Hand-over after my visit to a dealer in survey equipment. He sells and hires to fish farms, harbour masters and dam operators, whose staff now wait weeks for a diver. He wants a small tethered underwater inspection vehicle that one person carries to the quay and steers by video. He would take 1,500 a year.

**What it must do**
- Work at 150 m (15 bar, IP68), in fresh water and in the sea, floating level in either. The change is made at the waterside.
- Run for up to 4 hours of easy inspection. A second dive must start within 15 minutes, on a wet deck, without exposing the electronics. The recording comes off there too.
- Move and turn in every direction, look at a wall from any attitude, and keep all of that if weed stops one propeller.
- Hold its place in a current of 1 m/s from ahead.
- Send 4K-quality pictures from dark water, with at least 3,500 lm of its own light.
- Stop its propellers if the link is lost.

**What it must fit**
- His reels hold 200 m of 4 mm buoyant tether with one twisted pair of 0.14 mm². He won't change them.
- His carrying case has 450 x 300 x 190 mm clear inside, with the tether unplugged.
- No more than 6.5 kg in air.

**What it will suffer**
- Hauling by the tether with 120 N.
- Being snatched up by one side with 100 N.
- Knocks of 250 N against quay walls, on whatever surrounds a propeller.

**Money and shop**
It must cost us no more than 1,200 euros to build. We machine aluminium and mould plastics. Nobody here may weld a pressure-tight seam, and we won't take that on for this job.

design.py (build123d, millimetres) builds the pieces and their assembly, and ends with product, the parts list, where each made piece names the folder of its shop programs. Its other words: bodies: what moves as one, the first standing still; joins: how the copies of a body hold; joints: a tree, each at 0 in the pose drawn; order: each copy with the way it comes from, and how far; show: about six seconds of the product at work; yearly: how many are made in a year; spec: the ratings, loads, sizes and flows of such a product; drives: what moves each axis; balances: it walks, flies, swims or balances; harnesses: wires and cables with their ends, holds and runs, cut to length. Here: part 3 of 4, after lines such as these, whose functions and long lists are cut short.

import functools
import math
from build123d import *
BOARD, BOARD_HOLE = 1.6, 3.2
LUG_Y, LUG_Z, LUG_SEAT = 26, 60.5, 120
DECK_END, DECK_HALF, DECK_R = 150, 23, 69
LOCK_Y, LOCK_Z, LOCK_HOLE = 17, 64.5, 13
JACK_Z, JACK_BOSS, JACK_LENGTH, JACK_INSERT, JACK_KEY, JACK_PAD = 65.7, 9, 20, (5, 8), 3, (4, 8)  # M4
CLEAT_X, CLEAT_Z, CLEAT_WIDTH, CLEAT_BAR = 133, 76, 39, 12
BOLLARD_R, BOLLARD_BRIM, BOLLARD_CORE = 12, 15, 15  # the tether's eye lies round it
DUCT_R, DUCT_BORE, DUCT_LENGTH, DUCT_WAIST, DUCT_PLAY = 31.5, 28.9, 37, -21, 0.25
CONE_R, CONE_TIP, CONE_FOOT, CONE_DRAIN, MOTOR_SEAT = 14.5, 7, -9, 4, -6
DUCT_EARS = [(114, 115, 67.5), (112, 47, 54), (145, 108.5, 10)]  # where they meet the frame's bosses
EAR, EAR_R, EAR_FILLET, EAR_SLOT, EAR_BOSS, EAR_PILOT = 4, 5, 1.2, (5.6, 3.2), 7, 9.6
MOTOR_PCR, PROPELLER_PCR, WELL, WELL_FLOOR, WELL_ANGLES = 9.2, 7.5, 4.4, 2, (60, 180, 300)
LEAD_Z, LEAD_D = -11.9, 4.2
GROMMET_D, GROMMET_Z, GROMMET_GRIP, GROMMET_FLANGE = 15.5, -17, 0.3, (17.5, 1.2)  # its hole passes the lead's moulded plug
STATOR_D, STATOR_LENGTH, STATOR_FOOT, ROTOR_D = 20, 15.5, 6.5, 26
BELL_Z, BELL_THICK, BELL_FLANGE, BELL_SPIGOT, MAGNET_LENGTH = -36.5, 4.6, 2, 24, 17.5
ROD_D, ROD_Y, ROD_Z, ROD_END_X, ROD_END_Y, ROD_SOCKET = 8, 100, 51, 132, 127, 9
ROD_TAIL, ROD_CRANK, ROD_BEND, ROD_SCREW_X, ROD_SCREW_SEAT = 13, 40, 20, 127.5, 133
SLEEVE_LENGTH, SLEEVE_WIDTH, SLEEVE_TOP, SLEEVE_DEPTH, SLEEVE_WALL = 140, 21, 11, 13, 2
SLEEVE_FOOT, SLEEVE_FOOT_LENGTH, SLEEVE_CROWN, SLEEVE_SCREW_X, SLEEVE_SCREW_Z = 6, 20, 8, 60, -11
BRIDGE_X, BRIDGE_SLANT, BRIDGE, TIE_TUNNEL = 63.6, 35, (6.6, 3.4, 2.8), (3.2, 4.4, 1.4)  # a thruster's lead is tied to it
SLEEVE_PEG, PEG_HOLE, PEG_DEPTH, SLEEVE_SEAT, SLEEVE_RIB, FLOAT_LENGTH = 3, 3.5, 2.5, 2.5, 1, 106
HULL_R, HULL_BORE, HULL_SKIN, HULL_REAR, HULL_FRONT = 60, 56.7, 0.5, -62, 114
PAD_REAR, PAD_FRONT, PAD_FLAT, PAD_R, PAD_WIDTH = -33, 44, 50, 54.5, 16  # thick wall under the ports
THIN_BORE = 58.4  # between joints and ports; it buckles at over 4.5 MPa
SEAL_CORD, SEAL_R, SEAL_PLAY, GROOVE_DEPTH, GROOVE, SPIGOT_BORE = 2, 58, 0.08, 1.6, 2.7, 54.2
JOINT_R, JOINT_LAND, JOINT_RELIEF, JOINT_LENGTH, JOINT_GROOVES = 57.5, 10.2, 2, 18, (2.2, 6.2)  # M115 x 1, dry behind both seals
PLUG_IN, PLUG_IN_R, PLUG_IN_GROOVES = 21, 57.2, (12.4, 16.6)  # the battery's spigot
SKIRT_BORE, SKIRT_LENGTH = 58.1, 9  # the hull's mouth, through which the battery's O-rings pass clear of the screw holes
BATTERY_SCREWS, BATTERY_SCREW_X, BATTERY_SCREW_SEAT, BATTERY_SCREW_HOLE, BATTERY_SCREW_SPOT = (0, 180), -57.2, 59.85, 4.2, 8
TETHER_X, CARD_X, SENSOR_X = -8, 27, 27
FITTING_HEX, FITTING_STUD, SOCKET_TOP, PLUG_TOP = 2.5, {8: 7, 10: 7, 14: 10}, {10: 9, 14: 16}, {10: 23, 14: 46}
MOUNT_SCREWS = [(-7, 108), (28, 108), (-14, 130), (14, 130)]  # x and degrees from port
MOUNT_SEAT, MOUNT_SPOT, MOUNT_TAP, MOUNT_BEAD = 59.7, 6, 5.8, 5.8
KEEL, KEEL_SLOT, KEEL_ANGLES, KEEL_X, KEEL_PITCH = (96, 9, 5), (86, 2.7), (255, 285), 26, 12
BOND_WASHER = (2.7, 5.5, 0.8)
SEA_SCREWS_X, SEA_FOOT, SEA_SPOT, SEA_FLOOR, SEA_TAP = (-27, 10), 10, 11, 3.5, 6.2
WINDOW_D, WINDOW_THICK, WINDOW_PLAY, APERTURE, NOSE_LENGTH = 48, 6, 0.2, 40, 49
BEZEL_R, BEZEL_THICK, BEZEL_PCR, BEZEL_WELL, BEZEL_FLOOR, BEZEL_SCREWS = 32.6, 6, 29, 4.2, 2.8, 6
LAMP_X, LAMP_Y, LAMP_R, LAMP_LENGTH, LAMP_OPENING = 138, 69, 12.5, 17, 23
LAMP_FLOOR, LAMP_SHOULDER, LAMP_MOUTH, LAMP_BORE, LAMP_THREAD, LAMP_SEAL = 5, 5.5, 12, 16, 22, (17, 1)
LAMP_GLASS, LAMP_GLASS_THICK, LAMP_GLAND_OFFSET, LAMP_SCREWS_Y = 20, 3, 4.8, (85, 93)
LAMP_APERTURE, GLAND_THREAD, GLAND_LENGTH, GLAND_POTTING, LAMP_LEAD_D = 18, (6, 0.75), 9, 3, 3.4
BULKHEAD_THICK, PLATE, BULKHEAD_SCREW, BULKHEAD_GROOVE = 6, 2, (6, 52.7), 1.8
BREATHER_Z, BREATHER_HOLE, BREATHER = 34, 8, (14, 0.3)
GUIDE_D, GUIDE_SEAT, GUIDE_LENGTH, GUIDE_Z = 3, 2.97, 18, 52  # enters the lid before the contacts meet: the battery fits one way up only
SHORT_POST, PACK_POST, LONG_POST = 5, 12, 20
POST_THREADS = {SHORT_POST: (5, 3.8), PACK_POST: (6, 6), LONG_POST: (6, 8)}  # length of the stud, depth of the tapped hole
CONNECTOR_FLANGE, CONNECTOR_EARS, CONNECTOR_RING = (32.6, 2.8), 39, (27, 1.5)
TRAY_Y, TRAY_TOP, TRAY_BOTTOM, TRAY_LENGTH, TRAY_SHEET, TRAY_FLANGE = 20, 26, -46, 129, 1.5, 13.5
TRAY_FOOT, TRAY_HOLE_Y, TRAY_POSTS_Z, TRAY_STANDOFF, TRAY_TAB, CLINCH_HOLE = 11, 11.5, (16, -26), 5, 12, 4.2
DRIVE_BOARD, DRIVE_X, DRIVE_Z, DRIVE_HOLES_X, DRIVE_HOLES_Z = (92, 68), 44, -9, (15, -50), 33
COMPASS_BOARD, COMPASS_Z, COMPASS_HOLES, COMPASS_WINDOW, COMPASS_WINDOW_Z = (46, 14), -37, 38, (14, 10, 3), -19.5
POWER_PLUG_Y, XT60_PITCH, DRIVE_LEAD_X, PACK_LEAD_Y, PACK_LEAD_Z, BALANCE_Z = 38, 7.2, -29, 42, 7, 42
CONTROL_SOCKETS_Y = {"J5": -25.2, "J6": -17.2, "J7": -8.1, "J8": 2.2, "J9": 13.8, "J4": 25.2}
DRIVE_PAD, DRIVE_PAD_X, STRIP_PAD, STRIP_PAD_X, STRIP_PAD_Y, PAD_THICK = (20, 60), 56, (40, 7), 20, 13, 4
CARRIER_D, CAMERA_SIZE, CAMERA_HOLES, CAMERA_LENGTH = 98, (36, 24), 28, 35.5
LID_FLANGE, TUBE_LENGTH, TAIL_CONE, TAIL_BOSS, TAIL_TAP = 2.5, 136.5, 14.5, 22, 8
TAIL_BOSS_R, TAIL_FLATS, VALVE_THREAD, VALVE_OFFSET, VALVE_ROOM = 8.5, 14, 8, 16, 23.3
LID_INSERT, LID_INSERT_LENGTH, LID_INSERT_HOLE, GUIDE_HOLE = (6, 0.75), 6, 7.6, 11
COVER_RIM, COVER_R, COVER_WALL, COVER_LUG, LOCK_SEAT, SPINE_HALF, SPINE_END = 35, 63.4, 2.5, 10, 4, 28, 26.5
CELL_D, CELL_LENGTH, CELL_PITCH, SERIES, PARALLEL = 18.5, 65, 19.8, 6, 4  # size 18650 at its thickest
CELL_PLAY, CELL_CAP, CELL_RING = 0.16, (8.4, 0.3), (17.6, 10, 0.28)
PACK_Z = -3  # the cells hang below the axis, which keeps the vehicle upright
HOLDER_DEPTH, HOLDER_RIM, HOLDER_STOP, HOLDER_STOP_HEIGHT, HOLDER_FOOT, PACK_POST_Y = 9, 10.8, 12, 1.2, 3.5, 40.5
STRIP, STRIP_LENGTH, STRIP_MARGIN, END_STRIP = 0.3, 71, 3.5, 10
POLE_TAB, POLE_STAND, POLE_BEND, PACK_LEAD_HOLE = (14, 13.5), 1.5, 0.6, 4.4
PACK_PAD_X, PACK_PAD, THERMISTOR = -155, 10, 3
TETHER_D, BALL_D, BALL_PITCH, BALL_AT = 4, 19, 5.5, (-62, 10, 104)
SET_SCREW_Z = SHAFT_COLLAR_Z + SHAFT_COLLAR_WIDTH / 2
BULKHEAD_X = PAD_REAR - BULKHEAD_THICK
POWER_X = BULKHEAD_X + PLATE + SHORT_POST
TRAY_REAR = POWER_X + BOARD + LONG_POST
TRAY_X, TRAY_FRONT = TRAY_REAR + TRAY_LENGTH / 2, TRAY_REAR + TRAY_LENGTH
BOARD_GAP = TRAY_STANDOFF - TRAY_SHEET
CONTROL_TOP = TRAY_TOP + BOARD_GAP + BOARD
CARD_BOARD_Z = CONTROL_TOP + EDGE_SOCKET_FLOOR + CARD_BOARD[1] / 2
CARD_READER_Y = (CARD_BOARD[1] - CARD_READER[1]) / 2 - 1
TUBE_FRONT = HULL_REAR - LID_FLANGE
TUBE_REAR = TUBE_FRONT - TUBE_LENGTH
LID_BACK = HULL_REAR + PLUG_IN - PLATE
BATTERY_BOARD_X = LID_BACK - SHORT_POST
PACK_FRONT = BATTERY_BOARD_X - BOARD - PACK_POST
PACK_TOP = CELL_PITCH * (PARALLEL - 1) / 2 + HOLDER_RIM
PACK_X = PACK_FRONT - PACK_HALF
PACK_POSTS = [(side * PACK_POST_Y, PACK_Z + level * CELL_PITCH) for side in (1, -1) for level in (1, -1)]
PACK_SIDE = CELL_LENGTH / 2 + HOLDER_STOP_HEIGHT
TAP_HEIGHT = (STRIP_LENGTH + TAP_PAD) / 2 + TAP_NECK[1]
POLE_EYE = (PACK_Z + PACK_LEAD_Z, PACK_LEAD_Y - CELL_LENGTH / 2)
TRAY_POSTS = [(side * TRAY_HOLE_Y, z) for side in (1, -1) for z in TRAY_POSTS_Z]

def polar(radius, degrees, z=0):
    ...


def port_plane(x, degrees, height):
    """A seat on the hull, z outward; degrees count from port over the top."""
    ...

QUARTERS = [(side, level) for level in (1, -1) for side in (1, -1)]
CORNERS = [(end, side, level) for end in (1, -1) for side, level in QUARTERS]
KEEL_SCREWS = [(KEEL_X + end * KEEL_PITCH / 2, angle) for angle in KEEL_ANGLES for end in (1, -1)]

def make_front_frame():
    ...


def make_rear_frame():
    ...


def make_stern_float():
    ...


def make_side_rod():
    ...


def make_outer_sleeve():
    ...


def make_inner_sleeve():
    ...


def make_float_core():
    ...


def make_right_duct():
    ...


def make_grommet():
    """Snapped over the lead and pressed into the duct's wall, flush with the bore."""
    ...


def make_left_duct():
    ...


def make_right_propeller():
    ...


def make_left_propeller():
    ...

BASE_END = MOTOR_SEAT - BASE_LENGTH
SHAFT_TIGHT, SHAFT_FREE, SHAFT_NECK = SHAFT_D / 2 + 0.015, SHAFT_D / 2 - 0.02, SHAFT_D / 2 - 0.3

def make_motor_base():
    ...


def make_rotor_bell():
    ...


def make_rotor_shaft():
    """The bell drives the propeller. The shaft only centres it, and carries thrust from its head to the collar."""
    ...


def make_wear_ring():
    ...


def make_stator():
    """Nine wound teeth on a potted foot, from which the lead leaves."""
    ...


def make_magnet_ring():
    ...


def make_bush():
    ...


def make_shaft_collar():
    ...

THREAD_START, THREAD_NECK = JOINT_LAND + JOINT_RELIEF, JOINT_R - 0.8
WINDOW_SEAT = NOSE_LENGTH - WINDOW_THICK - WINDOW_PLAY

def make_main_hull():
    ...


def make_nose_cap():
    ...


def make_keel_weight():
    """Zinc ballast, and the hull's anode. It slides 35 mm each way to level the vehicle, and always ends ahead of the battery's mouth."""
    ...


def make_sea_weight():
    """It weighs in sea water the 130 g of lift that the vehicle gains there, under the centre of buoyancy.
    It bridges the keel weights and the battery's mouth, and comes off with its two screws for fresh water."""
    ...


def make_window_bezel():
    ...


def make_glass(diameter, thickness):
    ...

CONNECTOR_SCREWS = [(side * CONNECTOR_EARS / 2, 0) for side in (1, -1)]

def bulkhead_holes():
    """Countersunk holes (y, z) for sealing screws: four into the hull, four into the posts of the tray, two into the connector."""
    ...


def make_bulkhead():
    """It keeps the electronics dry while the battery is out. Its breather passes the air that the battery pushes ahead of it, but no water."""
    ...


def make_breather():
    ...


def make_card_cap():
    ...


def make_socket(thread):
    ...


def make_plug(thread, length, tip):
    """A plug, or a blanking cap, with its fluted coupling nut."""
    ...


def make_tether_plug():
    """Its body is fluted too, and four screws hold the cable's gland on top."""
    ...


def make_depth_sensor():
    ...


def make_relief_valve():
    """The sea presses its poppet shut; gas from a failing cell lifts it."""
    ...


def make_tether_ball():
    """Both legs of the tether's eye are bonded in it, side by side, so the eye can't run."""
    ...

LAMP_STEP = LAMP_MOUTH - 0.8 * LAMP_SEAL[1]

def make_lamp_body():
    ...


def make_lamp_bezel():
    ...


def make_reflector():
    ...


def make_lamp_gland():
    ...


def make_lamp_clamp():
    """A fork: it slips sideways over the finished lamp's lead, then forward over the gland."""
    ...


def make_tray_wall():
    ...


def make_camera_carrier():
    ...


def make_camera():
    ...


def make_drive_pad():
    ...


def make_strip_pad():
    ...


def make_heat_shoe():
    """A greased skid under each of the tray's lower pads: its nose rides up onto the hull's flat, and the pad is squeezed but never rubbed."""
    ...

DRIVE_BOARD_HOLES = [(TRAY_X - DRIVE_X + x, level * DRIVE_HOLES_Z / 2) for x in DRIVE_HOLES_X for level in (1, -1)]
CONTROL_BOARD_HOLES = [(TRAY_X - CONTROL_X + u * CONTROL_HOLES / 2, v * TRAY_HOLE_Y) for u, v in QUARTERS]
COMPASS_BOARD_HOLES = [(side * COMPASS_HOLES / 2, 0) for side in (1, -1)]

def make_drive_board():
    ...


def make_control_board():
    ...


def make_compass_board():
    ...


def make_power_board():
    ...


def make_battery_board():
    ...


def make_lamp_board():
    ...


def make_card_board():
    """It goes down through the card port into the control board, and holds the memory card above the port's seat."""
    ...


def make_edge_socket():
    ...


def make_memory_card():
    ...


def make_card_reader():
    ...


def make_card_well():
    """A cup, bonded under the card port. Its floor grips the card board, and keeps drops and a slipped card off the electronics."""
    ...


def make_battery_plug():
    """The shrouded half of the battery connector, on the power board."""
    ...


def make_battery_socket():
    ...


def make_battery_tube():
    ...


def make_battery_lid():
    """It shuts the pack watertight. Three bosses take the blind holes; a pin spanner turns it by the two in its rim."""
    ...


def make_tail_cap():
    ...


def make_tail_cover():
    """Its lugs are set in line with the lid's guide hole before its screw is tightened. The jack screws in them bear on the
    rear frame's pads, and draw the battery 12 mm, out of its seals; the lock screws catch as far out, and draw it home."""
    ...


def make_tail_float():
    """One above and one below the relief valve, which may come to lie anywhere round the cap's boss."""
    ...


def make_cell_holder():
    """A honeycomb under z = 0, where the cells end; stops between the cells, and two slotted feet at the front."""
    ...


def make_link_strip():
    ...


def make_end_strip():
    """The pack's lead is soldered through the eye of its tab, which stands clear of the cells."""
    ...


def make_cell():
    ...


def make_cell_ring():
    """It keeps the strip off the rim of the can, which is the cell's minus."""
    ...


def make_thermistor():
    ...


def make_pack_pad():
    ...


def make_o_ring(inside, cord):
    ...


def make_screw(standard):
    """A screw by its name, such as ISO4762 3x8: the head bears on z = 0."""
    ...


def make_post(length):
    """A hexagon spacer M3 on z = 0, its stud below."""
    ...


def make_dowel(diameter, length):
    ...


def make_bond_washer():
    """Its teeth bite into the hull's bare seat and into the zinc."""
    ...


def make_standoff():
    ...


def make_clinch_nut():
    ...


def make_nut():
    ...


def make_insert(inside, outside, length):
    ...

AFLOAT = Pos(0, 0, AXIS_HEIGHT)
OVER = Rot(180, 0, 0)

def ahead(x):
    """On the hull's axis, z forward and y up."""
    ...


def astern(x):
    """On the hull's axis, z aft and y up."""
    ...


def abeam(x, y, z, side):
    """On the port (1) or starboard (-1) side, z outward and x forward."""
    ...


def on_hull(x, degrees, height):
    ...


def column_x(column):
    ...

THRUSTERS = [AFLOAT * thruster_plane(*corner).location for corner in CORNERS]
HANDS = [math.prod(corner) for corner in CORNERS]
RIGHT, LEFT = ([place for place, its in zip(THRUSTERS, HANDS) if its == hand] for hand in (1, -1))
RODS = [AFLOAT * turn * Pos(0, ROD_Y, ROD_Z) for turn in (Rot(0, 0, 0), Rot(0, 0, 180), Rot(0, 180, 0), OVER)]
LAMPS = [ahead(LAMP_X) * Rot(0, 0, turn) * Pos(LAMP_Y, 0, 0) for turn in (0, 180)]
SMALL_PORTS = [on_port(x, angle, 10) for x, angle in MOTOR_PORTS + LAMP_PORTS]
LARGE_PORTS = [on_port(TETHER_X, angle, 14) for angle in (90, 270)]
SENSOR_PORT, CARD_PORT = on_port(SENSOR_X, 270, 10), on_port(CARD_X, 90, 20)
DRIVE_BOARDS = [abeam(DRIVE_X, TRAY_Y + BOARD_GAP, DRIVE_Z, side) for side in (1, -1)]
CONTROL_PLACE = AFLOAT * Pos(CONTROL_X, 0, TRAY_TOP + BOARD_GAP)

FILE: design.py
CARD_PLACE = ahead(CARD_X - BOARD / 2) * Pos(0, CARD_BOARD_Z)
READER_PLACE = CARD_PLACE * Pos(0, CARD_READER_Y, BOARD)
JACKS = [astern(-DECK_END) * Pos(0, level * JACK_Z) for level in (1, -1)]
KEEL_SEAT = MOUNT_SEAT + BOND_WASHER[2]
CELLS = [abeam(column_x(column), -CELL_LENGTH / 2, PACK_Z + (row - (PARALLEL - 1) / 2) * CELL_PITCH, 1 if column % 2 else -1)
         for column in range(SERIES) for row in range(PARALLEL)]
LINKS = [abeam(column_x(column + 0.5), -CELL_LENGTH / 2 - STRIP if column % 2 else CELL_LENGTH / 2, PACK_Z, -1) for column in range(SERIES - 1)]
POLES = [abeam(column_x(column), CELL_LENGTH / 2, PACK_Z, 1) * Rot(0, 0, turn) * Pos(END_STRIP / 2 - STRIP_MARGIN, 0)
         for column, turn in ((0, 0), (SERIES - 1, 180))]
THERMISTOR_PLACE = abeam(PACK_X, 0, PACK_Z + (CELL_PITCH - math.sqrt((CELL_D + THERMISTOR) ** 2 - CELL_PITCH ** 2)) / 2, -1)
VALVE_PLACE = astern(TUBE_REAR - TAIL_CONE) * Pos(VALVE_OFFSET, 0) * Rot(0, 0, 30)
COMPASS_PLACE = ahead(TRAY_FRONT + TRAY_STANDOFF) * Pos(0, COMPASS_Z)
BALL_WAY = (Vector(BALL_AT) - (-CLEAT_X, 0, CLEAT_Z)).normalized()
BALL_PLACE = AFLOAT * Plane(BALL_AT, x_dir=Vector(0, 0, 1).cross(BALL_WAY), z_dir=BALL_WAY).location
WELLS = [Rot(0, 0, angle) for angle in WELL_ANGLES]

if __name__ == "__main__":
    side_rod, outer_sleeve, inner_sleeve, float_core = make_side_rod(), make_outer_sleeve(), make_inner_sleeve(), make_float_core()
    right_duct, left_duct, right_propeller, left_propeller = make_right_duct(), make_left_duct(), make_right_propeller(), make_left_propeller()
    motor_base, rotor_bell, rotor_shaft, wear_ring = make_motor_base(), make_rotor_bell(), make_rotor_shaft(), make_wear_ring()
    stator, magnet_ring, bush, shaft_collar = make_stator(), make_magnet_ring(), make_bush(), make_shaft_collar()
    lamp_body, lamp_bezel, lamp_board, lamp_clamp = make_lamp_body(), make_lamp_bezel(), make_lamp_board(), make_lamp_clamp()
    reflector, lamp_gland, lamp_glass = make_reflector(), make_lamp_gland(), make_glass(LAMP_GLASS, LAMP_GLASS_THICK)
    tray_wall, drive_board, drive_pad, strip_pad = make_tray_wall(), make_drive_board(), make_drive_pad(), make_strip_pad()
    cell, cell_holder, link_strip, end_strip = make_cell(), make_cell_holder(), make_link_strip(), make_end_strip()
    small_socket, large_socket, small_plug = make_socket(10), make_socket(14), make_plug(10, PLUG_TOP[10], 3.2)
    short_post, pack_post, long_post, standoff = make_post(SHORT_POST), make_post(PACK_POST), make_post(LONG_POST), make_standoff()
    clinch_nut, nut, insert, lid_insert = make_clinch_nut(), make_nut(), make_insert(3, 4, 6), make_insert(4, LID_INSERT[0], LID_INSERT_LENGTH)
    keel_weight, heat_shoe, tail_float, cell_ring, grommet = make_keel_weight(), make_heat_shoe(), make_tail_float(), make_cell_ring(), make_grommet()
    bond_washer, jack_pad, jack_insert = make_bond_washer(), make_dowel(*JACK_PAD), make_insert(4, *JACK_INSERT)
    stern_float, screw, o_ring = make_stern_float(), functools.cache(make_screw), functools.cache(make_o_ring)

    assembly = Compound(children=[
        AFLOAT * make_main_hull(),  # Main hull-1
        ahead(HULL_FRONT) * make_nose_cap(),  # Nose cap-1
        ahead(HULL_FRONT + WINDOW_SEAT) * make_glass(WINDOW_D, WINDOW_THICK),  # Window-1
        ahead(HULL_FRONT + NOSE_LENGTH - GROOVE / 2) * o_ring(WINDOW_D, 2),  # Window O-ring-1
        ahead(HULL_FRONT + NOSE_LENGTH + 0.4) * o_ring(APERTURE + 2, 1.5),  # Bezel O-ring-1
        ahead(HULL_FRONT + NOSE_LENGTH) * make_window_bezel(),  # Window bezel-1
        *[ahead(HULL_FRONT + NOSE_LENGTH + BEZEL_FLOOR) * place * screw("ISO4762 2x6")
          for place in PolarLocations(BEZEL_PCR, BEZEL_SCREWS)],  # Bezel screw
        *[place * Pos(0, 0, -depth - GROOVE / 2) * o_ring(2 * (SEAL_R - GROOVE_DEPTH), SEAL_CORD)
          for place in (ahead(HULL_FRONT), ahead(TUBE_FRONT), astern(TUBE_REAR)) for depth in JOINT_GROOVES],  # Hull O-ring
        *[astern(x + depth + GROOVE / 2) * o_ring(2 * (PLUG_IN_R - GROOVE_DEPTH), SEAL_CORD)
          for x, depths in ((HULL_REAR, PLUG_IN_GROOVES), (BULKHEAD_X, [BULKHEAD_GROOVE])) for depth in depths],  # Bay O-ring
        *[place * small_socket for place in SMALL_PORTS],  # Lead socket
        *[place * small_plug for place in SMALL_PORTS],  # Lead plug
        *[place * large_socket for place in LARGE_PORTS],  # Data socket

        LARGE_PORTS[0] * make_tether_plug(),  # Tether plug-1
        LARGE_PORTS[1] * make_plug(14, SOCKET_TOP[14] + 3.5, 7.5),  # Blanking cap-1
        SENSOR_PORT * make_depth_sensor(),  # Depth sensor-1
        CARD_PORT * make_card_cap(),  # Card cap-1
        *[place * Pos(0, 0, 0.6) * o_ring(10, 1.5) for place in [*SMALL_PORTS, SENSOR_PORT]],  # Small O-ring
        *[place * Pos(0, 0, 0.6) * o_ring(14, 1.5) for place in LARGE_PORTS],  # Socket O-ring
        CARD_PORT * Pos(0, 0, -0.6) * o_ring(20, 1.5),  # Cap O-ring-1
        *[on_hull(x, angle, MOUNT_SEAT) * screw("ISO7380 2.5x4") for x, angle in MOUNT_SCREWS],  # Mount screw
        *[on_hull(x, angle, MOUNT_SEAT) * bond_washer for x, angle in KEEL_SCREWS],  # Bond washer
        *[on_hull(KEEL_X, angle, KEEL_SEAT) * keel_weight for angle in KEEL_ANGLES],  # Keel weight
        *[on_hull(x, angle, KEEL_SEAT + KEEL[2]) * screw("ISO7380 2.5x10") for x, angle in KEEL_SCREWS],  # Keel screw
        on_hull(0, 270, 0) * make_sea_weight(),  # Sea weight-1
        *[on_hull(x, 270, MOUNT_SEAT + SEA_FLOOR) * screw("ISO7380 3x8") for x in SEA_SCREWS_X],  # Sea screw

        astern(BULKHEAD_X) * make_bulkhead(),  # Bulkhead-1
        astern(BULKHEAD_X) * Pos(0, BREATHER_Z) * make_breather(),  # Breather-1
        astern(PAD_REAR) * Pos(0, GUIDE_Z) * make_dowel(GUIDE_D, GUIDE_LENGTH),  # Guide pin-1
        *[astern(BULKHEAD_X) * Pos(*hole) * screw("ISO10642 3x12") for hole in bulkhead_holes()[:4]],  # Bulkhead screw
        *[astern(BULKHEAD_X) * Pos(*hole) * screw("ISO10642 3x5") for hole in TRAY_POSTS],  # Post screw
        *[astern(POWER_X) * Pos(*hole) * short_post for hole in TRAY_POSTS],  # Short post
        *[astern(TRAY_REAR) * Pos(*hole) * long_post for hole in TRAY_POSTS],  # Long post
        ahead(POWER_X) * make_power_board(),  # Power board-1
        astern(POWER_X) * make_battery_plug(),  # Battery plug-1
        *[place * Pos(0, 0, SHORT_POST - 0.6) * o_ring(*CONNECTOR_RING) for place in (astern(POWER_X), ahead(BATTERY_BOARD_X))],  # Connector O-ring
        *[place * Pos(*hole) * screw("ISO10642 3x5")
          for place in (astern(BULKHEAD_X), ahead(LID_BACK + PLATE)) for hole in CONNECTOR_SCREWS],  # Connector screw
        *[AFLOAT * Pos(TRAY_X, 0, 0) * Rot(0, 0, turn) * Pos(0, TRAY_Y, 0) * tray_wall for turn in (0, 180)],  # Tray wall
        *[place * Pos(side * way * TRAY_HOLE_Y, z) * clinch_nut for side in (1, -1)
          for place, way in ((ahead(TRAY_REAR + TRAY_SHEET), 1), (astern(TRAY_FRONT - TRAY_SHEET), -1)) for z in TRAY_POSTS_Z],  # Clinch nut
        *[place * Pos(*hole, -TRAY_STANDOFF) * standoff for place in DRIVE_BOARDS for hole in DRIVE_BOARD_HOLES],  # Standoff
        *[CONTROL_PLACE * Pos(*hole, -TRAY_STANDOFF) * standoff for hole in CONTROL_BOARD_HOLES],  # Standoff
        *[place * Pos(DRIVE_PAD_X - DRIVE_X, 0, -(BOARD_GAP + PAD_THICK) / 2) * drive_pad for place in DRIVE_BOARDS],  # Drive pad
        *[AFLOAT * Pos(x, side * STRIP_PAD_Y, z - PAD_THICK / 2) * strip_pad
          for x, z in ((STRIP_PAD_X, TRAY_BOTTOM - BOARD_GAP / 2), (TRAY_X, TRAY_TOP + BOARD_GAP / 2)) for side in (1, -1)],  # Strip pad
        *[AFLOAT * Pos(STRIP_PAD_X, side * STRIP_PAD_Y, -PAD_FLAT) * heat_shoe for side in (1, -1)],  # Heat shoe
        *[place * drive_board for place in DRIVE_BOARDS],  # Drive board
        CONTROL_PLACE * make_control_board(),  # Control board-1
        AFLOAT * Pos(CARD_X, 0, CONTROL_TOP) * make_edge_socket(),  # Edge socket-1
        CARD_PLACE * make_card_board(),  # Card board-1
        READER_PLACE * make_card_reader(),  # Card reader-1
        READER_PLACE * make_memory_card(),  # Memory card-1
        on_hull(CARD_X, 90, PAD_FLAT) * make_card_well(),  # Card well-1
        *[place * Pos(*hole, BOARD) * screw("ISO7380 3x6") for place in DRIVE_BOARDS for hole in DRIVE_BOARD_HOLES],  # Board screw
        *[CONTROL_PLACE * Pos(*hole, BOARD) * screw("ISO7380 3x6") for hole in CONTROL_BOARD_HOLES],  # Board screw
        *[ahead(TRAY_FRONT + TRAY_SHEET) * Pos(*hole) * screw("ISO7380 3x6") for hole in TRAY_POSTS],  # Board screw
        ahead(TRAY_FRONT) * make_camera_carrier(),  # Camera carrier-1
        ahead(TRAY_FRONT + TRAY_SHEET) * make_camera(),  # Camera-1
        *[astern(TRAY_FRONT) * Pos(side * CAMERA_HOLES / 2, 0) * screw("ISO4762 2x5") for side in (1, -1)],  # Camera screw
        COMPASS_PLACE * make_compass_board(),  # Compass board-1
        *[COMPASS_PLACE * Pos(*hole, -TRAY_STANDOFF) * standoff for hole in COMPASS_BOARD_HOLES],  # Standoff
        *[COMPASS_PLACE * Pos(*hole, BOARD) * screw("ISO7380 3x6") for hole in COMPASS_BOARD_HOLES],  # Board screw

        ahead(TUBE_FRONT) * make_battery_lid(),  # Battery lid-1
        *[on_hull(BATTERY_SCREW_X, angle, SKIRT_BORE - 0.2) * lid_insert for angle in BATTERY_SCREWS],  # Lid insert
        *[on_hull(BATTERY_SCREW_X, angle, BATTERY_SCREW_SEAT) * screw("ISO7380 4x8") for angle in BATTERY_SCREWS],  # Battery screw
        ahead(TUBE_FRONT) * make_battery_tube(),  # Battery tube-1
        astern(TUBE_REAR) * make_tail_cap(),  # Tail cap-1
        VALVE_PLACE * make_relief_valve(),  # Relief valve-1
        VALVE_PLACE * Pos(0, 0, 0.6) * o_ring(VALVE_THREAD, 1.5),  # Valve O-ring-1
        astern(TUBE_REAR) * make_tail_cover(),  # Tail cover-1
        *[astern(TUBE_REAR) * Rot(0, 0, turn) * tail_float for turn in (0, 180)],  # Tail float
        astern(TUBE_REAR - TAIL_BOSS - COVER_WALL) * screw("ISO7380 4x8"),  # Tail screw-1
        *[astern(-DECK_END) * Pos(side * LOCK_Y, level * LOCK_Z) * insert for side, level in QUARTERS],  # Insert
        *[astern(-DECK_END - LOCK_SEAT) * Pos(side * LOCK_Y, level * LOCK_Z) * screw("ISO4762 3x16") for side, level in QUARTERS],  # Lock screw
        *[place * OVER * jack_pad for place in JACKS],  # Jack pad
        *[place * OVER * jack_insert for place in JACKS],  # Jack insert
        *[place * Pos(0, 0, JACK_LENGTH + 0.5) * screw(f"ISO4026 4x{JACK_LENGTH}") for place in JACKS],  # Jack screw
        *[ahead(LID_BACK + PLATE) * Pos(*hole) * screw("ISO10642 3x5") for hole in PACK_POSTS],  # Post screw
        *[ahead(BATTERY_BOARD_X) * Pos(*hole) * short_post for hole in PACK_POSTS],  # Short post
        *[ahead(PACK_FRONT) * Pos(*hole) * pack_post for hole in PACK_POSTS],  # Pack post
        *[ahead(PACK_FRONT - HOLDER_FOOT + 0.04) * Pos(*hole) * OVER * nut for hole in PACK_POSTS],  # Pack nut
        astern(BATTERY_BOARD_X) * make_battery_board(),  # Battery board-1
        ahead(BATTERY_BOARD_X) * make_battery_socket(),  # Battery socket-1
        *[place * cell for place in CELLS],  # Cell
        *[place * Pos(0, 0, CELL_LENGTH - CELL_CAP[1]) * cell_ring for place in CELLS],  # Cell ring
        *[abeam(PACK_X, CELL_LENGTH / 2, PACK_Z, side) * cell_holder for side in (1, -1)],  # Cell holder
        *[place * link_strip for place in LINKS],  # Link strip
        *[place * end_strip for place in POLES],  # End strip
        THERMISTOR_PLACE * make_thermistor(),  # Thermistor-1
        ahead(PACK_PAD_X - PACK_PAD) * make_pack_pad(),  # Pack pad-1

        AFLOAT * make_front_frame(),  # Front frame-1
        AFLOAT * Rot(0, 0, 180) * make_rear_frame(),  # Rear frame-1
        *[AFLOAT * turn * stern_float for turn in (Rot(0, 180, 0), Rot(0, 0, 180))],  # Stern float
        *[ahead(LUG_SEAT) * Pos(side * LUG_Y, level * LUG_Z) * screw("ISO7380 3x12") for side, level in QUARTERS],  # Frame screw
        *[place * side_rod for place in RODS],  # Side rod
        *[abeam(end * ROD_SCREW_X, ROD_SCREW_SEAT, level * ROD_Z, side) * screw("ISO7380 3x8") for end, side, level in CORNERS],  # Rod screw
        *[place * outer_sleeve for place in RODS],  # Outer sleeve
        *[place * Rot(0, 0, 180) * inner_sleeve for place in RODS],  # Inner sleeve
        *[place * Rot(0, 0, turn) * float_core for place in RODS for turn in (0, 180)],  # Float core
        *[place * Pos(end * SLEEVE_SCREW_X, -SLEEVE_SEAT, SLEEVE_SCREW_Z) * Rot(90, 0, 0) * screw("TAPPING 2.9x9.5")
          for place in RODS for end in (1, -1)],  # Sleeve screw

        *[place * right_duct for place in RIGHT],  # Right duct
        *[place * left_duct for place in LEFT],  # Left duct
        *[place * Plane((DUCT_R, 0, GROMMET_Z), x_dir=(0, 0, 1), z_dir=(1, 0, 0)).location * grommet for place in THRUSTERS],  # Grommet
        *[place * right_propeller for place in RIGHT],  # Right propeller
        *[place * left_propeller for place in LEFT],  # Left propeller
        *[place * motor_base for place in THRUSTERS],  # Motor base
        *[place * stator for place in THRUSTERS],  # Stator
        *[place * wear_ring for place in THRUSTERS],  # Wear ring
        *[place * seat * bush for place in THRUSTERS for seat in (Pos(0, 0, MOTOR_SEAT), Pos(0, 0, BASE_END) * OVER)],  # Bush
        *[place * magnet_ring for place in THRUSTERS],  # Magnet ring
        *[place * rotor_bell for place in THRUSTERS],  # Rotor bell
        *[place * rotor_shaft for place in THRUSTERS],  # Rotor shaft
        *[place * Pos(0, 0, SET_SCREW_Z) * shaft_collar for place in THRUSTERS],  # Shaft collar
        *[place * Pos(0, SHAFT_NECK + 3, SET_SCREW_Z) * Rot(-90, 0, 0) * screw("ISO4026 2.5x3") for place in THRUSTERS],  # Set screw
        *[place * well * Pos(MOTOR_PCR, 0, MOTOR_SEAT + WELL_FLOOR) * screw("ISO4762 2x5") for place in THRUSTERS for well in WELLS],  # Motor screw
        *[place * well * Pos(PROPELLER_PCR, 0, BELL_Z - WELL_FLOOR) * OVER * screw("ISO4762 2x6")
          for place in THRUSTERS for well in WELLS],  # Propeller screw
        *[AFLOAT * Pos(end * (x - EAR), side * y, level * z) * Rot(0, -90 * end, 0) * screw("TAPPING 2.9x13")
          for end, side, level in CORNERS for x, y, z in DUCT_EARS],  # Duct screw

        *[place * lamp_body for place in LAMPS],  # Lamp body
        *[place * Pos(LAMP_GLAND_OFFSET, 0, 0) * lamp_gland for place in LAMPS],  # Lamp gland
        *[place * Pos(0, 0, LAMP_FLOOR) * lamp_board for place in LAMPS],  # Lamp board
        *[place * reflector for place in LAMPS],  # Reflector
        *[place * Pos(0, 0, (LAMP_MOUTH + LAMP_STEP) / 2) * o_ring(*LAMP_SEAL) for place in LAMPS],  # Lamp O-ring
        *[place * Pos(0, 0, LAMP_MOUTH) * lamp_glass for place in LAMPS],  # Lamp glass
        *[place * lamp_bezel for place in LAMPS],  # Lamp bezel
        *[place * Pos(0, 0, -TRAY_SHEET) * lamp_clamp for place in LAMPS],  # Lamp clamp
        *[place * Pos(y - LAMP_Y, 0, -TRAY_SHEET) * OVER * screw("TAPPING 2.9x9.5") for place in LAMPS for y in LAMP_SCREWS_Y],  # Lamp screw
        BALL_PLACE * make_tether_ball(),  # Tether ball-1
    ])


# ---------------------------------------------------------------- order of assembly

FORE, AFT, PORT, STARBOARD, UP, DOWN = [1, 0, 0], [-1, 0, 0], [0, 1, 0], [0, -1, 0], [0, 0, 1], [0, 0, -1]


def point(place, x=0, y=0, z=0):
    return [round(v, 3) for v in (place * Pos(x, y, z)).position]


def way_of(place, x=0, y=0, z=1):
    return [round(v, 6) for v in ((place * Pos(x, y, z)).position - place.position).normalized()]


def copies(piece, count, lot=1):
    """The names of the lot-th run of count copies."""
    return [f"{piece}-{count * (lot - 1) + k + 1}" for k in range(count)]


def handed(piece, number):
    """The duct or propeller of a thruster."""
    hand = HANDS[number - 1]
    return f"{'Right' if hand > 0 else 'Left'} {piece}-{HANDS[:number].count(hand)}"


def put(names, way=None, travel=30):
    return {"put": [names] if isinstance(names, str) else names, **({"from": way, "travel": travel} if way else {})}


def group(name, *steps):
    return {"group": name, "steps": list(steps)}


def thruster_steps(n):
    """Builds a thruster, and screws it into its frame from inside."""
    place = THRUSTERS[n - 1]
    out, back = way_of(place), way_of(place, z=-1)
    rotor = group(f"rotor {n}", put(f"Rotor bell-{n}"), put(f"Rotor shaft-{n}", back, 45), put(f"Magnet ring-{n}", out, 45))
    thruster = group(
        f"thruster {n}", put(f"Motor base-{n}"), put(f"Bush-{2 * n - 1}", out), put(f"Stator-{n}", back), put(f"Bush-{2 * n}", back),
        put(f"Wear ring-{n}", back), rotor, put(f"@rotor {n}", back, 45), put(f"Shaft collar-{n}", out),
        put(f"Set screw-{n}", way_of(place, 0, 1, 0), 15), put(handed("duct", n), out, 50), put(copies("Motor screw", 3, n), out),
        put(handed("propeller", n), back), put(copies("Propeller screw", 3, n), back), put(f"Grommet-{n}", way_of(place, 1, 0, 0), 15))
    return [thruster, put(f"@thruster {n}", back, 70), put(copies("Duct screw", len(DUCT_EARS), n), [-CORNERS[n - 1][0], 0, 0], 45)]


def lamp_steps(n):
    lamp = group(f"lamp {n}", put(f"Lamp body-{n}"), put(f"Lamp gland-{n}", AFT),
                 *(put(f"{piece}-{n}", FORE) for piece in ("Lamp board", "Reflector", "Lamp O-ring", "Lamp glass", "Lamp bezel")))
    return [lamp, put(f"@lamp {n}", AFT, 60), put(f"Lamp clamp-{n}", AFT, 50), put(copies("Lamp screw", 2, n), AFT, 50)]


def rod_steps(n):
    out, inward = way_of(RODS[n - 1], 0, 1, 0), way_of(RODS[n - 1], 0, -1, 0)
    outer_foam, inner_foam = copies("Float core", 2, n)
    rod = group(f"rod {n}", put(f"Outer sleeve-{n}"), put(outer_foam, inward), put(f"Side rod-{n}", inward, 60),
                put(inner_foam, inward), put(f"Inner sleeve-{n}", inward), put(copies("Sleeve screw", 2, n), inward))
    return [rod, put(f"@rod {n}", AFT, 40), put(f"Rod screw-{n}", out)]


def tray_wall_steps(n, out, inward):
    wall = group(f"wall {n}", put(f"Tray wall-{n}"), put(copies("Clinch nut", 2, 2 * n - 1), FORE, 10), put(copies("Clinch nut", 2, 2 * n), AFT, 10),
                 put(copies("Standoff", 4, n), inward), put(copies("Standoff", 2, 4 + n), DOWN, 10), put(f"Strip pad-{n}", DOWN),
                 put(f"Heat shoe-{n}", DOWN), put(f"Strip pad-{n + 2}", UP), put(f"Drive pad-{n}", out), put(f"Drive board-{n}", out),
                 put(copies("Board screw", 4, n), out))
    return [wall, put(f"@wall {n}", out)]


def cell_steps(n):
    return [group(f"cell {n}", put(f"Cell-{n}"), put(f"Cell ring-{n}", way_of(CELLS[n - 1]))), put(f"@cell {n}", PORT, 70)]


def port_steps(fitting, ring, place):
    return [put(ring, way_of(place)), put(fitting, way_of(place))]


ORDER = [
    put("Main hull-1"), put("Card well-1", DOWN, 15),
    *(step for n, place in enumerate(SMALL_PORTS, 1) for step in port_steps(f"Lead socket-{n}", f"Small O-ring-{n}", place)),
    *(step for n, place in enumerate(LARGE_PORTS, 1) for step in port_steps(f"Data socket-{n}", f"Socket O-ring-{n}", place)),
    *port_steps("Depth sensor-1", "Small O-ring-11", SENSOR_PORT),
    *(put(f"Mount screw-{n}", way_of(port_plane(x, angle, 0).location)) for n, (x, angle) in enumerate(MOUNT_SCREWS, 1)),
    group("electronics",
          *tray_wall_steps(1, PORT, STARBOARD), *tray_wall_steps(2, STARBOARD, PORT),
          group("control board", put("Control board-1"), put("Edge socket-1", UP)), put("@control board", UP), put(copies("Board screw", 4, 3), UP),
          put(copies("Long post", 4), AFT), group("power board", put("Power board-1"), put("Battery plug-1", AFT)), put("@power board", AFT),
          put(copies("Short post", 4), AFT), put("Connector O-ring-1", AFT),
          group("bulkhead", put("Bulkhead-1"), put("Guide pin-1", AFT), put("Breather-1", AFT), put("Bay O-ring-3", FORE)), put("@bulkhead", AFT),
          put(copies("Connector screw", 2), AFT), put(copies("Post screw", 4), AFT)),
    put("@electronics", AFT, 190), put(copies("Bulkhead screw", 4), AFT),
    group("camera", put("Camera carrier-1"), put(copies("Standoff", 2, 7), AFT), put("Compass board-1", FORE), put(copies("Board screw", 2, 9), FORE),
          put("Camera-1", FORE), put(copies("Camera screw", 2), AFT)),
    put("@camera", FORE), put(copies("Board screw", 4, 4), FORE, 50),
    group("nose", put("Nose cap-1"), put("Hull O-ring-1", AFT), put("Hull O-ring-2", AFT)), put("@nose", FORE, 80),
    put("Window-1", FORE), put("Window O-ring-1", FORE), put("Bezel O-ring-1", FORE), put("Window bezel-1", FORE),
    put(copies("Bezel screw", BEZEL_SCREWS), FORE),
    group("card board", put("Card board-1"), put("Card reader-1", FORE)), put("@card board", UP, 40), put("Memory card-1", UP),
    *port_steps("Card cap-1", "Cap O-ring-1", CARD_PORT),
    group("bow", put("Front frame-1"), *lamp_steps(1), *lamp_steps(2), *(step for n in (1, 2, 3, 4) for step in thruster_steps(n))),
    put("@bow", FORE, 100), put(copies("Frame screw", 4), FORE, 60),
    *(step for n in (1, 2, 3, 4) for step in rod_steps(n)),
    group("stern", put("Rear frame-1"), put(copies("Insert", 4), AFT), put(copies("Jack pad", 2), AFT), put(copies("Stern float", 2), FORE, 50),
          *(step for n in (5, 6, 7, 8) for step in thruster_steps(n))),
    put("@stern", AFT, 60), put(["Rod screw-5", "Rod screw-7"], PORT), put(["Rod screw-6", "Rod screw-8"], STARBOARD),
    *(put(f"Lead plug-{n}", way_of(place), 8) for n, place in enumerate(SMALL_PORTS, 1)),
    group("battery",
          put("Cell holder-2"), *(step for n in range(1, SERIES * PARALLEL + 1) for step in cell_steps(n)),
          put("Thermistor-1", PORT, 50), put("Cell holder-1", PORT),
          put(["Link strip-2", "Link strip-4", *copies("End strip", 2)], PORT), put(["Link strip-1", "Link strip-3", "Link strip-5"], STARBOARD),
          put(copies("Pack post", 4), FORE), put(copies("Pack nut", 4), AFT), put("Pack pad-1", AFT),
          group("battery board", put("Battery board-1"), put("Battery socket-1", FORE)), put("@battery board", FORE),
          put(copies("Short post", 4, 2), FORE), put("Connector O-ring-2", FORE),
          group("lid", put("Battery lid-1"), put("Lid insert-1", PORT), put("Lid insert-2", STARBOARD),
                put("Hull O-ring-3", AFT), put("Hull O-ring-4", AFT), put("Bay O-ring-1", FORE), put("Bay O-ring-2", FORE)),
          put("@lid", FORE, 60), put(copies("Connector screw", 2, 2), FORE), put(copies("Post screw", 4, 2), FORE), put("Battery tube-1", AFT, 160),
          group("tail cap", put("Tail cap-1"), put("Hull O-ring-5", FORE), put("Hull O-ring-6", FORE)), put("@tail cap", AFT),
          *port_steps("Relief valve-1", "Valve O-ring-1", VALVE_PLACE),
          group("tail cover", put("Tail cover-1"), put(copies("Jack insert", 2), FORE), put(copies("Jack screw", 2), FORE)),
          put(copies("Tail float", 2), AFT), put("@tail cover", AFT, 80), put("Tail screw-1", AFT)),
    put("@battery", AFT, 150), put("Battery screw-1", PORT), put("Battery screw-2", STARBOARD), put(copies("Lock screw", 4), AFT, 80),
    *(put(names, way_of(on_hull(KEEL_X, angle, 0))) for n, angle in enumerate(KEEL_ANGLES, 1)
      for names in (copies("Bond washer", 2, n), f"Keel weight-{n}", copies("Keel screw", 2, n))),
    put("Sea weight-1", DOWN), put(copies("Sea screw", 2), DOWN),
    put("Blanking cap-1", DOWN, 10), put("Tether plug-1", UP), put("Tether ball-1", UP),
]


# ---------------------------------------------------------------- wiring

# Rails   VBAT    pack, 6S4P lithium-ion, 21.6 V, 302 Wh; 40 A, 60 A fuse; guarded by the battery board. It is dead until the
#                 vehicle or the charger bridges the two PRESENT pins, which gives the monitor its boot pulse
#         VDRIVE  one to each side, switched and fused on the power board, 28 A; off unless the controller holds ARM low.
#                 The controller keeps the sum of both under 36 A. As the middle of the pack warms from 45 to 55 C it eases
#                 that to 12 A, so the pack's own cut-out at 65 C never takes control and video away
#         VSYS    21.6 V, 5 A fuse, to the control board, which makes 5 V (camera processor) and 3.3 V (controller, modem, sensors)
# Surge   when the pack refuses charge, braking thrusters feed two 5 kW suppressors on the power board, which hold the rails
#         under 36 V at 85 A. Converters bear 60 V, capacitors 50 V, rail switches and lamp drivers 40 V
# Switch  the handset puts 12 V across the tether; an optocoupler pulls WAKE low, which turns VSYS on. The controller holds WAKE
#         until the recording is closed
# Motors  eight, 7 A each: a lane of a drive board with its own current reading, 10.6 A limit and fuse; JST VH, inner lead,
#         hull socket, plug, thruster lead. No brakes or encoders
# Lamps   two, 12 V 1.5 A: drivers on the control board, JST PH, inner lead, hull socket, plug, lamp lead. The third core comes
#         from a thermistor beside the LED: the controller dims from 60 C and switches off at 75 C, as on deck
# Sensors gyroscope on the control board; camera, tether, accessory socket and compass board plug into its front edge.
#         The compass board, in the nose, also senses a leak by the air's damp, and passes its bus on to the depth sensor
# Stop    the pilot's lock button, a lost link or a stall lets go of ARM, which cuts both drive rails

DRIVE_SIGNALS = ["GND", "PWM1", "PWM2", "PWM3", "PWM4", "TELEMETRY"]
CONTROL_FEED = ["VSYS", "VSYS", "GND", "GND", "ARM", "SMB_SDA", "SMB_SCL", "WAKE"]
BATTERY_PINS = ["VBAT", "GND", "SMB_SDA", "SMB_SCL", "PRESENT"]
CAMERA_PAIRS = [[f"CSI_{lane}{pole}" for pole in "NP"] for lane in ("D0", "CK", "D1")]
CAMERA_PINS = ["+3V3", "+3V3", "GND", "CAM_SDA", "CAM_SCL", "GND", *(net for pair in CAMERA_PAIRS for net in (*pair, "GND"))]
CARD_PINS = ["SD_D2", "SD_D3", "SD_CMD", "+3V3", "SD_CLK", "GND", "SD_D0", "SD_D1"]
DEPTH_PINS, ACCESSORY_PINS, TETHER_PINS = ["+3V3", "SCL", "SDA", "GND"], ["VACC", "GND", "RS485_A", "RS485_B"], ["LINE_A", "LINE_B"]
LAMP_PINS, BALANCE_PINS = ["LED_A", "LED_K", "LED_NTC"], [*(f"TAP{n}" for n in range(1, SERIES)), "NTC", "BAT_N"]
DRIVE_LANES = [DRIVE_HOLES_Z / 2 * (1.5 - lane) for lane in range(4)]
COLOURS = ["red", "black", "blue", "yellow", "green", "white", "orange", "violet", "grey", "brown"]
PHASE_AMPS, LAMP_AMPS = 5.7, 1.5


def drive_signals(side):
    return DRIVE_SIGNALS if side > 0 else ["GND", "PWM5", "PWM6", "PWM7", "PWM8", "TELEMETRY"]


def lamp_pins(n):
    return [f"{net}{n}" for net in LAMP_PINS]


def led_by(*points, signs=(1, 1, 1)):
    """Points measured from the middle of the vehicle, mirrored by signs."""
    return [point(AFLOAT, *(sign * size for sign, size in zip(signs, at))) for at in points]


def wires(nets, size, amps, far_nets=None):
    """Pin to pin from end a to end b."""
    return [[net if net == far else f"{net}>{far}", f"a.{pin}", f"b.{pin}", f"{size} {colour}", amps]
            for pin, (net, far, colour) in enumerate(zip(nets, far_nets or nets, COLOURS), 1)]


def cable(kind, diameter, nets, amps):
    return [{"kind": kind, "d": diameter, "from": "a", "to": "b",
             "cores": [[net, str(pin), str(pin), colour, amps] for pin, (net, colour) in enumerate(zip(nets, COLOURS), 1)]}]


def hull_plug(n):
    return {"on": f"Lead socket-{n}", "drawn": f"Lead plug-{n}", "by": "M8 3", "amps": 10, "mm2": 0.5, "keyed": "by the lead's length",
            "at": point(SMALL_PORTS[n - 1], z=PLUG_TOP[10]), "out": way_of(SMALL_PORTS[n - 1])}


def inner_lead(name, fitting, place, thread, board, ref, length, way, its_wires, taped=None, plugged="Bulkhead screw-1"):
    """A hull fitting's leads pass its port with their crimped contacts, which then click into their housing. They run forward,
    and are plugged in through the open nose. Long ones are taped to the hull."""
    return {"name": name, "after": fitting if taped else plugged, "wires": its_wires, "runs": [{"via": ["a", length, *way, "b"], "cover": "twisted"}],
            "holds": {"tape": {"by": "tape", "on": "Main hull-1", "at": taped, "along": FORE}} if taped else {},
            "ends": {"a": {"on": fitting, "by": "lead", "at": point(place, z=-FITTING_STUD[thread]), "out": way_of(place, z=-1)},
                     "b": {"board": board, "ref": ref, "after": plugged, "fitted_in_place": True, "keyed": "by a numbered sleeve"}}}


def thruster_harnesses(n):
    corner, place = CORNERS[n - 1], THRUSTERS[n - 1]
    end, side, level = corner
    tie, *way = led_by((BRIDGE_X, ROD_Y - (SLEEVE_WIDTH + LEAD_D) / 2 - BRIDGE[2], ROD_Z - 1), (97, 68, 71), (82, 79, 63),
                       *([(33, 90, 27), (18, 98, 24)] if end > 0 else [(43, 88, 24), (30, 100, 20)]), signs=corner)
    slant = polar(1, BRIDGE_SLANT)
    outer = {"name": f"Thruster lead {n}", "after": f"Lead plug-{n}",
             "ends": {"a": {"on": f"Stator-{n}", "by": "lead", "at": point(place, ROTOR_D / 2, 0, LEAD_Z), "out": way_of(place, 1, 0, 0)},
                      "b": hull_plug(n)},
             "holds": {"tie": {"tie": f"Inner sleeve-{QUARTERS.index((side, level)) + 1}", "at": tie, "along": [-end * slant.X, 0, -level * slant.Y]}},
             "runs": [["a", 85, point(place, DUCT_R, 0, LEAD_Z), *way[:2], "tie", 90 if end > 0 else 110, *way[2:], "b"]],
             "cables": cable("3x0.5 PUR cable", LEAD_D, "UVW", PHASE_AMPS)}
    row, start = {(1, 1): (0, [(20, 42, 16)]), (-1, 1): (1, [(-12, 44, 12), (8, 49, 4), (25, HULL_BORE - 2.4, 3)]),
                  (1, -1): (2, [(18, 42, -18), (35, 38, -18)]), (-1, -1): (3, [(-12, 44, -12), (8, 49, -4), (20, HULL_BORE - 2.4, -3)])}[end, level]
    lane, z = 4 - row if side > 0 else 1 + row, DRIVE_Z + DRIVE_LANES[row]
    start = led_by(*start, signs=(1, side, 1))
    turn = led_by(*([(60, 42, -22), (95, 41, -27), (110, 35, -30)] if row == 3 else [(95, 43, z), (110, 35, z)]), signs=(1, side, 1))
    length, inside, taped = (125, start + turn, None) if end > 0 else (55, [*start[:-1], "tape", 98 + 7 * row, *turn], start[-1])
    return [outer, inner_lead(f"Motor lead {n}", f"Lead socket-{n}", SMALL_PORTS[n - 1], 10, f"Drive board-{1 if side > 0 else 2}", f"J{lane}",
                              length, inside, wires([f"{phase}{lane}" for phase in "WVU"], "AWG20 silicone", PHASE_AMPS), taped)]

def lamp_harnesses(n, side):
    place, port, signs = LAMPS[n - 1], len(CORNERS) + n, (1, side, 1)
    outer = {"name": f"Lamp lead {n}", "after": f"Lead plug-{port}",
             "ends": {"a": {"on": f"Lamp gland-{n}", "by": "mould", "at": point(place, LAMP_GLAND_OFFSET, 0, -GLAND_LENGTH), "out": AFT}, "b": hull_plug(port)},
             "runs": [["a", 120, *led_by((100, 76, 0), (62, 88, -14), (40, 89, -26), signs=signs), "b"]],
             "cables": cable("3x0.25 PUR cable", LAMP_LEAD_D, LAMP_PINS, LAMP_AMPS)}
    tails = {"name": f"Lamp tails {n}", "after": f"Lamp board-{n}", "runs": [["a", 8, "b"]], "wires": wires(LAMP_PINS, "AWG24 PTFE", LAMP_AMPS),
             "ends": {"a": {"on": f"Lamp gland-{n}", "by": "lead", "at": point(place, LAMP_GLAND_OFFSET, 0, -GLAND_POTTING), "out": FORE, "row": [0, 0, -side]},
                      "b": {"board": f"Lamp board-{n}", "ref": "J1", "by": "solder", "out": AFT}}}
    return [outer, tails, inner_lead(f"Lamp feed {n}", f"Lead socket-{port}", SMALL_PORTS[port - 1], 10, "Control board-1", f"J{3 + n}", 120,
                                     led_by((42, 46, -14), (58, 51, -3), (72, 48, 19), (96, 38, 32), (109, 32, 33), signs=signs),
                                     wires(lamp_pins(n), "AWG24 silicone", LAMP_AMPS))]


def drive_harnesses(n, side, name):
    board, signs = f"Drive board-{n}", (1, side, 1)
    return [{"name": f"Drive supply {n}", "after": "@power board", "runs": [["a", 29, *led_by((8, 37, DRIVE_Z), signs=signs), "b"]],
             "ends": {"a": {"board": "Power board-1", "ref": f"J{1 + n}"}, "b": {"board": board, "ref": "J5"}},
             "wires": [[f"VDRIVE_{name}>VDRIVE", "a.2", "b.1", "AWG14 silicone red", 28],
                       ["GND", "a.1", "b.2", "AWG14 silicone black", 28]]},  # an XT60's pin 1, at its chamfered end, is minus
            {"name": f"Drive signals {n}", "after": "@control board",
             "runs": [["a", 55, *led_by((-18, 24, 24), (-14, 26, 0), signs=signs), "b"]],
             "ends": {"a": {"board": "Control board-1", "ref": f"J{1 + n}"}, "b": {"board": board, "ref": "J6", "keyed": "wired one to one, either way round"}},
             "wires": wires(drive_signals(side), "AWG28 silicone", 0.02, DRIVE_SIGNALS)}]


def pole_end(n, way):
    """The eye of an end strip's tab, entered from ahead."""
    return {"on": f"End strip-{n}", "by": "solder", "at": point(POLES[n - 1], END_STRIP / 2 + POLE_STAND + (way - 1) * STRIP / 2, *POLE_EYE), "out": FORE}


def pack_lead(pole, ref, eye, way, net, colour):
    return {"name": f"Pack lead {pole}", "after": "@battery board", "ends": {"a": {"board": "Battery board-1", "ref": ref}, "b": eye},
            "runs": [["a", *way, "b"]], "wires": [[net, "a.1", "b.1", f"AWG10 silicone {colour}", 40]]}


def balance_harness():
    """A sleeved loom, taped along the top of the pack, with a branch to each link's fusible tab and one to the thermistor."""
    sides = {n: -1 if n % 2 else 1 for n in range(1, SERIES)}
    stations = ["a", *(f"tape{n}" for n in range(1, SERIES - 1))]
    to_middle = led_by((PACK_X + 4, 18, LOOM_Z + 5), (PACK_X, PACK_SIDE + 2, LOOM_Z - 2), (PACK_X, PACK_SIDE + 3, PACK_Z + 6),
                       (PACK_X, PACK_SIDE - 1, PACK_Z), (PACK_X, 20, PACK_Z))
    runs = [*([start, 16 if start == "a" else 21, end] for start, end in zip(stations, stations[1:])),
            *([start, 43, f"tap{n}"] for n, start in zip(sides, stations)), ["tape2", 135, *to_middle, "ntc"]]
    return {"name": "Balance leads", "after": "@battery board",
            "ends": {"a": {"board": "Battery board-1", "ref": "J3", "fitted_in_place": True},
                     "ntc": {"on": "Thermistor-1", "by": "lead", "at": point(THERMISTOR_PLACE), "out": PORT, "row": FORE},
                     **{f"tap{n}": {"on": f"Link strip-{n}", "by": "solder", "out": [0, -side, 0],
                                    "at": point(AFLOAT, column_x(n - 1), side * CELL_LENGTH / 2, PACK_Z + TAP_HEIGHT)} for n, side in sides.items()}},
            "holds": {name: {"by": "tape", "on": f"Cell-{PARALLEL * n}", "at": point(AFLOAT, column_x(n - 1), 0, LOOM_Z), "along": AFT}
                      for n, name in enumerate(stations[1:], 1)},
            "runs": [{"via": run, "cover": "sleeve"} for run in runs],
            "wires": [[net, f"a.{pin}", f"tap{pin}.1" if pin < SERIES else f"ntc.{pin + 1 - SERIES}", f"AWG26 silicone {colour}", 0.05]
                      for pin, (net, colour) in enumerate(zip(BALANCE_PINS, COLOURS[2:]), 1)]}


LOOM_Z = PACK_Z + PACK_TOP + 1
BALL_HOLES = [point(BALL_PLACE, way * BALL_PITCH / 2) for way in (1, -1)]
EYE_R, EYE_Z = BOLLARD_R + TETHER_D / 2 + 0.05, CLEAT_Z - TETHER_D / 2 - 0.1
CLEAT_LOOP = [tuple(polar(EYE_R, angle, EYE_Z) - (CLEAT_X, 0, 0)) for angle in range(90, 271, 30)]
# With the eye taut astern the leg to the plug needs 265 mm, bends included. It is longer, so the cleat takes a pull from any side
SLACK_LOOP = [(-5, -2, 127), (3, -7, 148), (12, -14, 168), (21, -19, 189), (36, -10, 203), (42, 10, 199), (35, 24, 183), (22, 31, 165),
              (6, 31, 149), (-12, 27, 135), (-30, 20, 123), (-48, 13, 110)]
HARNESSES = [
    *(harness for n in range(1, len(CORNERS) + 1) for harness in thruster_harnesses(n)),
    *lamp_harnesses(1, 1), *lamp_harnesses(2, -1), *drive_harnesses(1, 1, "PORT"), *drive_harnesses(2, -1, "STBD"),
    inner_lead("Tether tails", "Data socket-1", LARGE_PORTS[0], 14, "Control board-1", "J6", 145,
               led_by((-3, -7, 43), (15, -16, 42), (98, -18.5, 43), (109, -18.5, 38)), wires(TETHER_PINS, "AWG28 silicone", 0.1)),
    inner_lead("Accessory tails", "Data socket-2", LARGE_PORTS[1], 14, "Control board-1", "J7", 85,
               [*led_by((0, -3, -40), (30, -5, -42)), "tape", 125, *led_by((95, -4, -25), (112, -3, 15), (112, -3, 28))],
               wires(ACCESSORY_PINS, "AWG26 silicone", 1.5), *led_by((65, -3, 1.9 - THIN_BORE))),
    inner_lead("Depth sensor lead", "Depth sensor-1", SENSOR_PORT, 10, "Compass board-1", "J2", 125,
               led_by((31, 2, -41), (95, 5, -24), (TRAY_FRONT, 4, COMPASS_WINDOW_Z)), wires(DEPTH_PINS, "AWG28 silicone", 0.01), plugged="@camera"),
    {"name": "Compass lead", "after": "@camera", "wires": wires(DEPTH_PINS, "AWG28 silicone", 0.01),
     "runs": [{"via": ["a", 85, *led_by((111, 3, 27), (112, 3, 12), (111, 0, -12), (TRAY_FRONT, -4, COMPASS_WINDOW_Z)), "b"], "cover": "twisted"}],
     "ends": {"a": {"board": "Control board-1", "ref": "J8"}, "b": {"board": "Compass board-1", "ref": "J1", "keyed": "one bus, either way round"}}},
    {"name": "Control feed", "after": "@power board", "runs": [["a", 34, *led_by((-16, 0, 16), (-18, 0, 27)), "b"]],
     "ends": {"a": {"board": "Power board-1", "ref": "J4"}, "b": {"board": "Control board-1", "ref": "J1", "keyed": "by a red housing"}},
     "wires": [[net, f"a.{pin}", f"b.{9 - pin}", f"AWG24 silicone {colour}", 1.8 if pin < 5 else 0.01]
               for pin, (net, colour) in enumerate(zip(CONTROL_FEED, ["red", "red", "black", *COLOURS[1:]]), 1)]},
    {"name": "Camera lead", "after": "@camera", "runs": [["a", 45, *led_by((116, CONTROL_SOCKETS_Y["J9"], 32)), "b"]],
     "ends": {"a": {"on": "Camera-1", "by": "FFC 15", "at": point(ahead(TRAY_FRONT + TRAY_SHEET), CONTROL_SOCKETS_Y["J9"], CAMERA_SIZE[1] / 2, 6),
                    "out": UP, "row": PORT},
              "b": {"board": "Control board-1", "ref": "J9"}},
     "cables": [{"kind": "FFC 15-way 0.5 pitch", "from": "a", "to": "b", "amps": 0.2}]},  # screened, 100 ohm, a ground each side of each pair
    pack_lead("plus", "J1", pole_end(2, -1), [135, *led_by((-66, PACK_LEAD_Y, PACK_LEAD_Z + 1), (-120, PACK_LEAD_Y + 1, PACK_LEAD_Z))], "BAT_P", "red"),
    pack_lead("minus", "J4", pole_end(1, 1), [13], "BAT_N", "black"),
    balance_harness(),
    {"name": "Tether", "after": "Tether ball-1",
     "ends": {"a": {"on": "Data socket-1", "drawn": "Tether plug-1", "by": "M12 4", "at": point(LARGE_PORTS[0], z=PLUG_TOP[14]), "out": UP},
              "b": {"by": "open", "at": point(AFLOAT, -196, 95, 88), "out": [0.8, -0.55, 0.25]}},
     "holds": {"down": {"by": "Tether ball-1", "at": BALL_HOLES[0], "along": way_of(BALL_PLACE, z=-1)},
               "up": {"by": "Tether ball-1", "at": BALL_HOLES[1], "along": way_of(BALL_PLACE)}},
     "runs": [{"via": ["a", 295, *led_by(*SLACK_LOOP), "down"], "dressed": True},
              {"via": ["down", 203, *led_by((-112, 14, 77), *CLEAT_LOOP, (-112, -11, 77)), "up"], "dressed": True},
              {"via": ["up", 228, *led_by((-44, 11, 112), (-34, 23, 120), (-37, 39, 125), (-56, 49, 124), (-96, 59, 114)), "b"], "dressed": True}],
     "cables": cable("2x0.14 yellow cable", TETHER_D, TETHER_PINS, 0.1)},  # a twisted pair in an aramid braid and a buoyant jacket
]


# ---------------------------------------------------------------- product

ALUMINIUM, ANODISED, GREY, BLACK = "aluminium 6061-T6", "black anodised", "#80858e plastic", "black plastic"
THRUSTER_NAMES = [f"{'front' if end > 0 else 'rear'} {'upper' if level > 0 else 'lower'} {'port' if side > 0 else 'starboard'} propeller"
                  for end, side, level in CORNERS]
MOTOR = "frameless brushless outrunner motor 2015, 9 teeth 12 poles, potted, 22 V 150 W"


def thread(male, d, pitch, z0, z1, x=0, y=0):
    return {"male": male, "d": d, "pitch": pitch, "from": [x, y, z0], "to": [x, y, z1]}


def tapped(d, pitch, start, end):
    return {"male": False, "d": d, "pitch": pitch, "from": list(start), "to": list(end)}


def bought(name, material, finish, grams, *threads):
    return {"bought": name, "material": material, "finish": finish, "grams": grams, **({"threads": list(threads)} if threads else {})}


def socket_threads(d):
    return thread(True, d, 1, -FITTING_STUD[d], 0), thread(True, d, 1, FITTING_HEX, SOCKET_TOP[d])


def plug_thread(d):
    return thread(False, d, 1, SOCKET_TOP[d] - 5, SOCKET_TOP[d])


def post_threads(length):
    stud, depth = POST_THREADS[length]
    return thread(True, 3, 0.5, 0, -stud), thread(False, 3, 0.5, length, length - depth)


def sealing_screw(length):
    return bought(f"countersunk socket sealing screw M3 x {length}, O-ring under the head", "stainless steel 316", "stainless steel",
                  round(0.15 + 0.045 * length, 1), thread(True, 3, 0.5, -1.9, -length))


SPIGOT_THREAD = thread(True, 2 * JOINT_R, 1, -THREAD_START, 0.8 - JOINT_LENGTH)
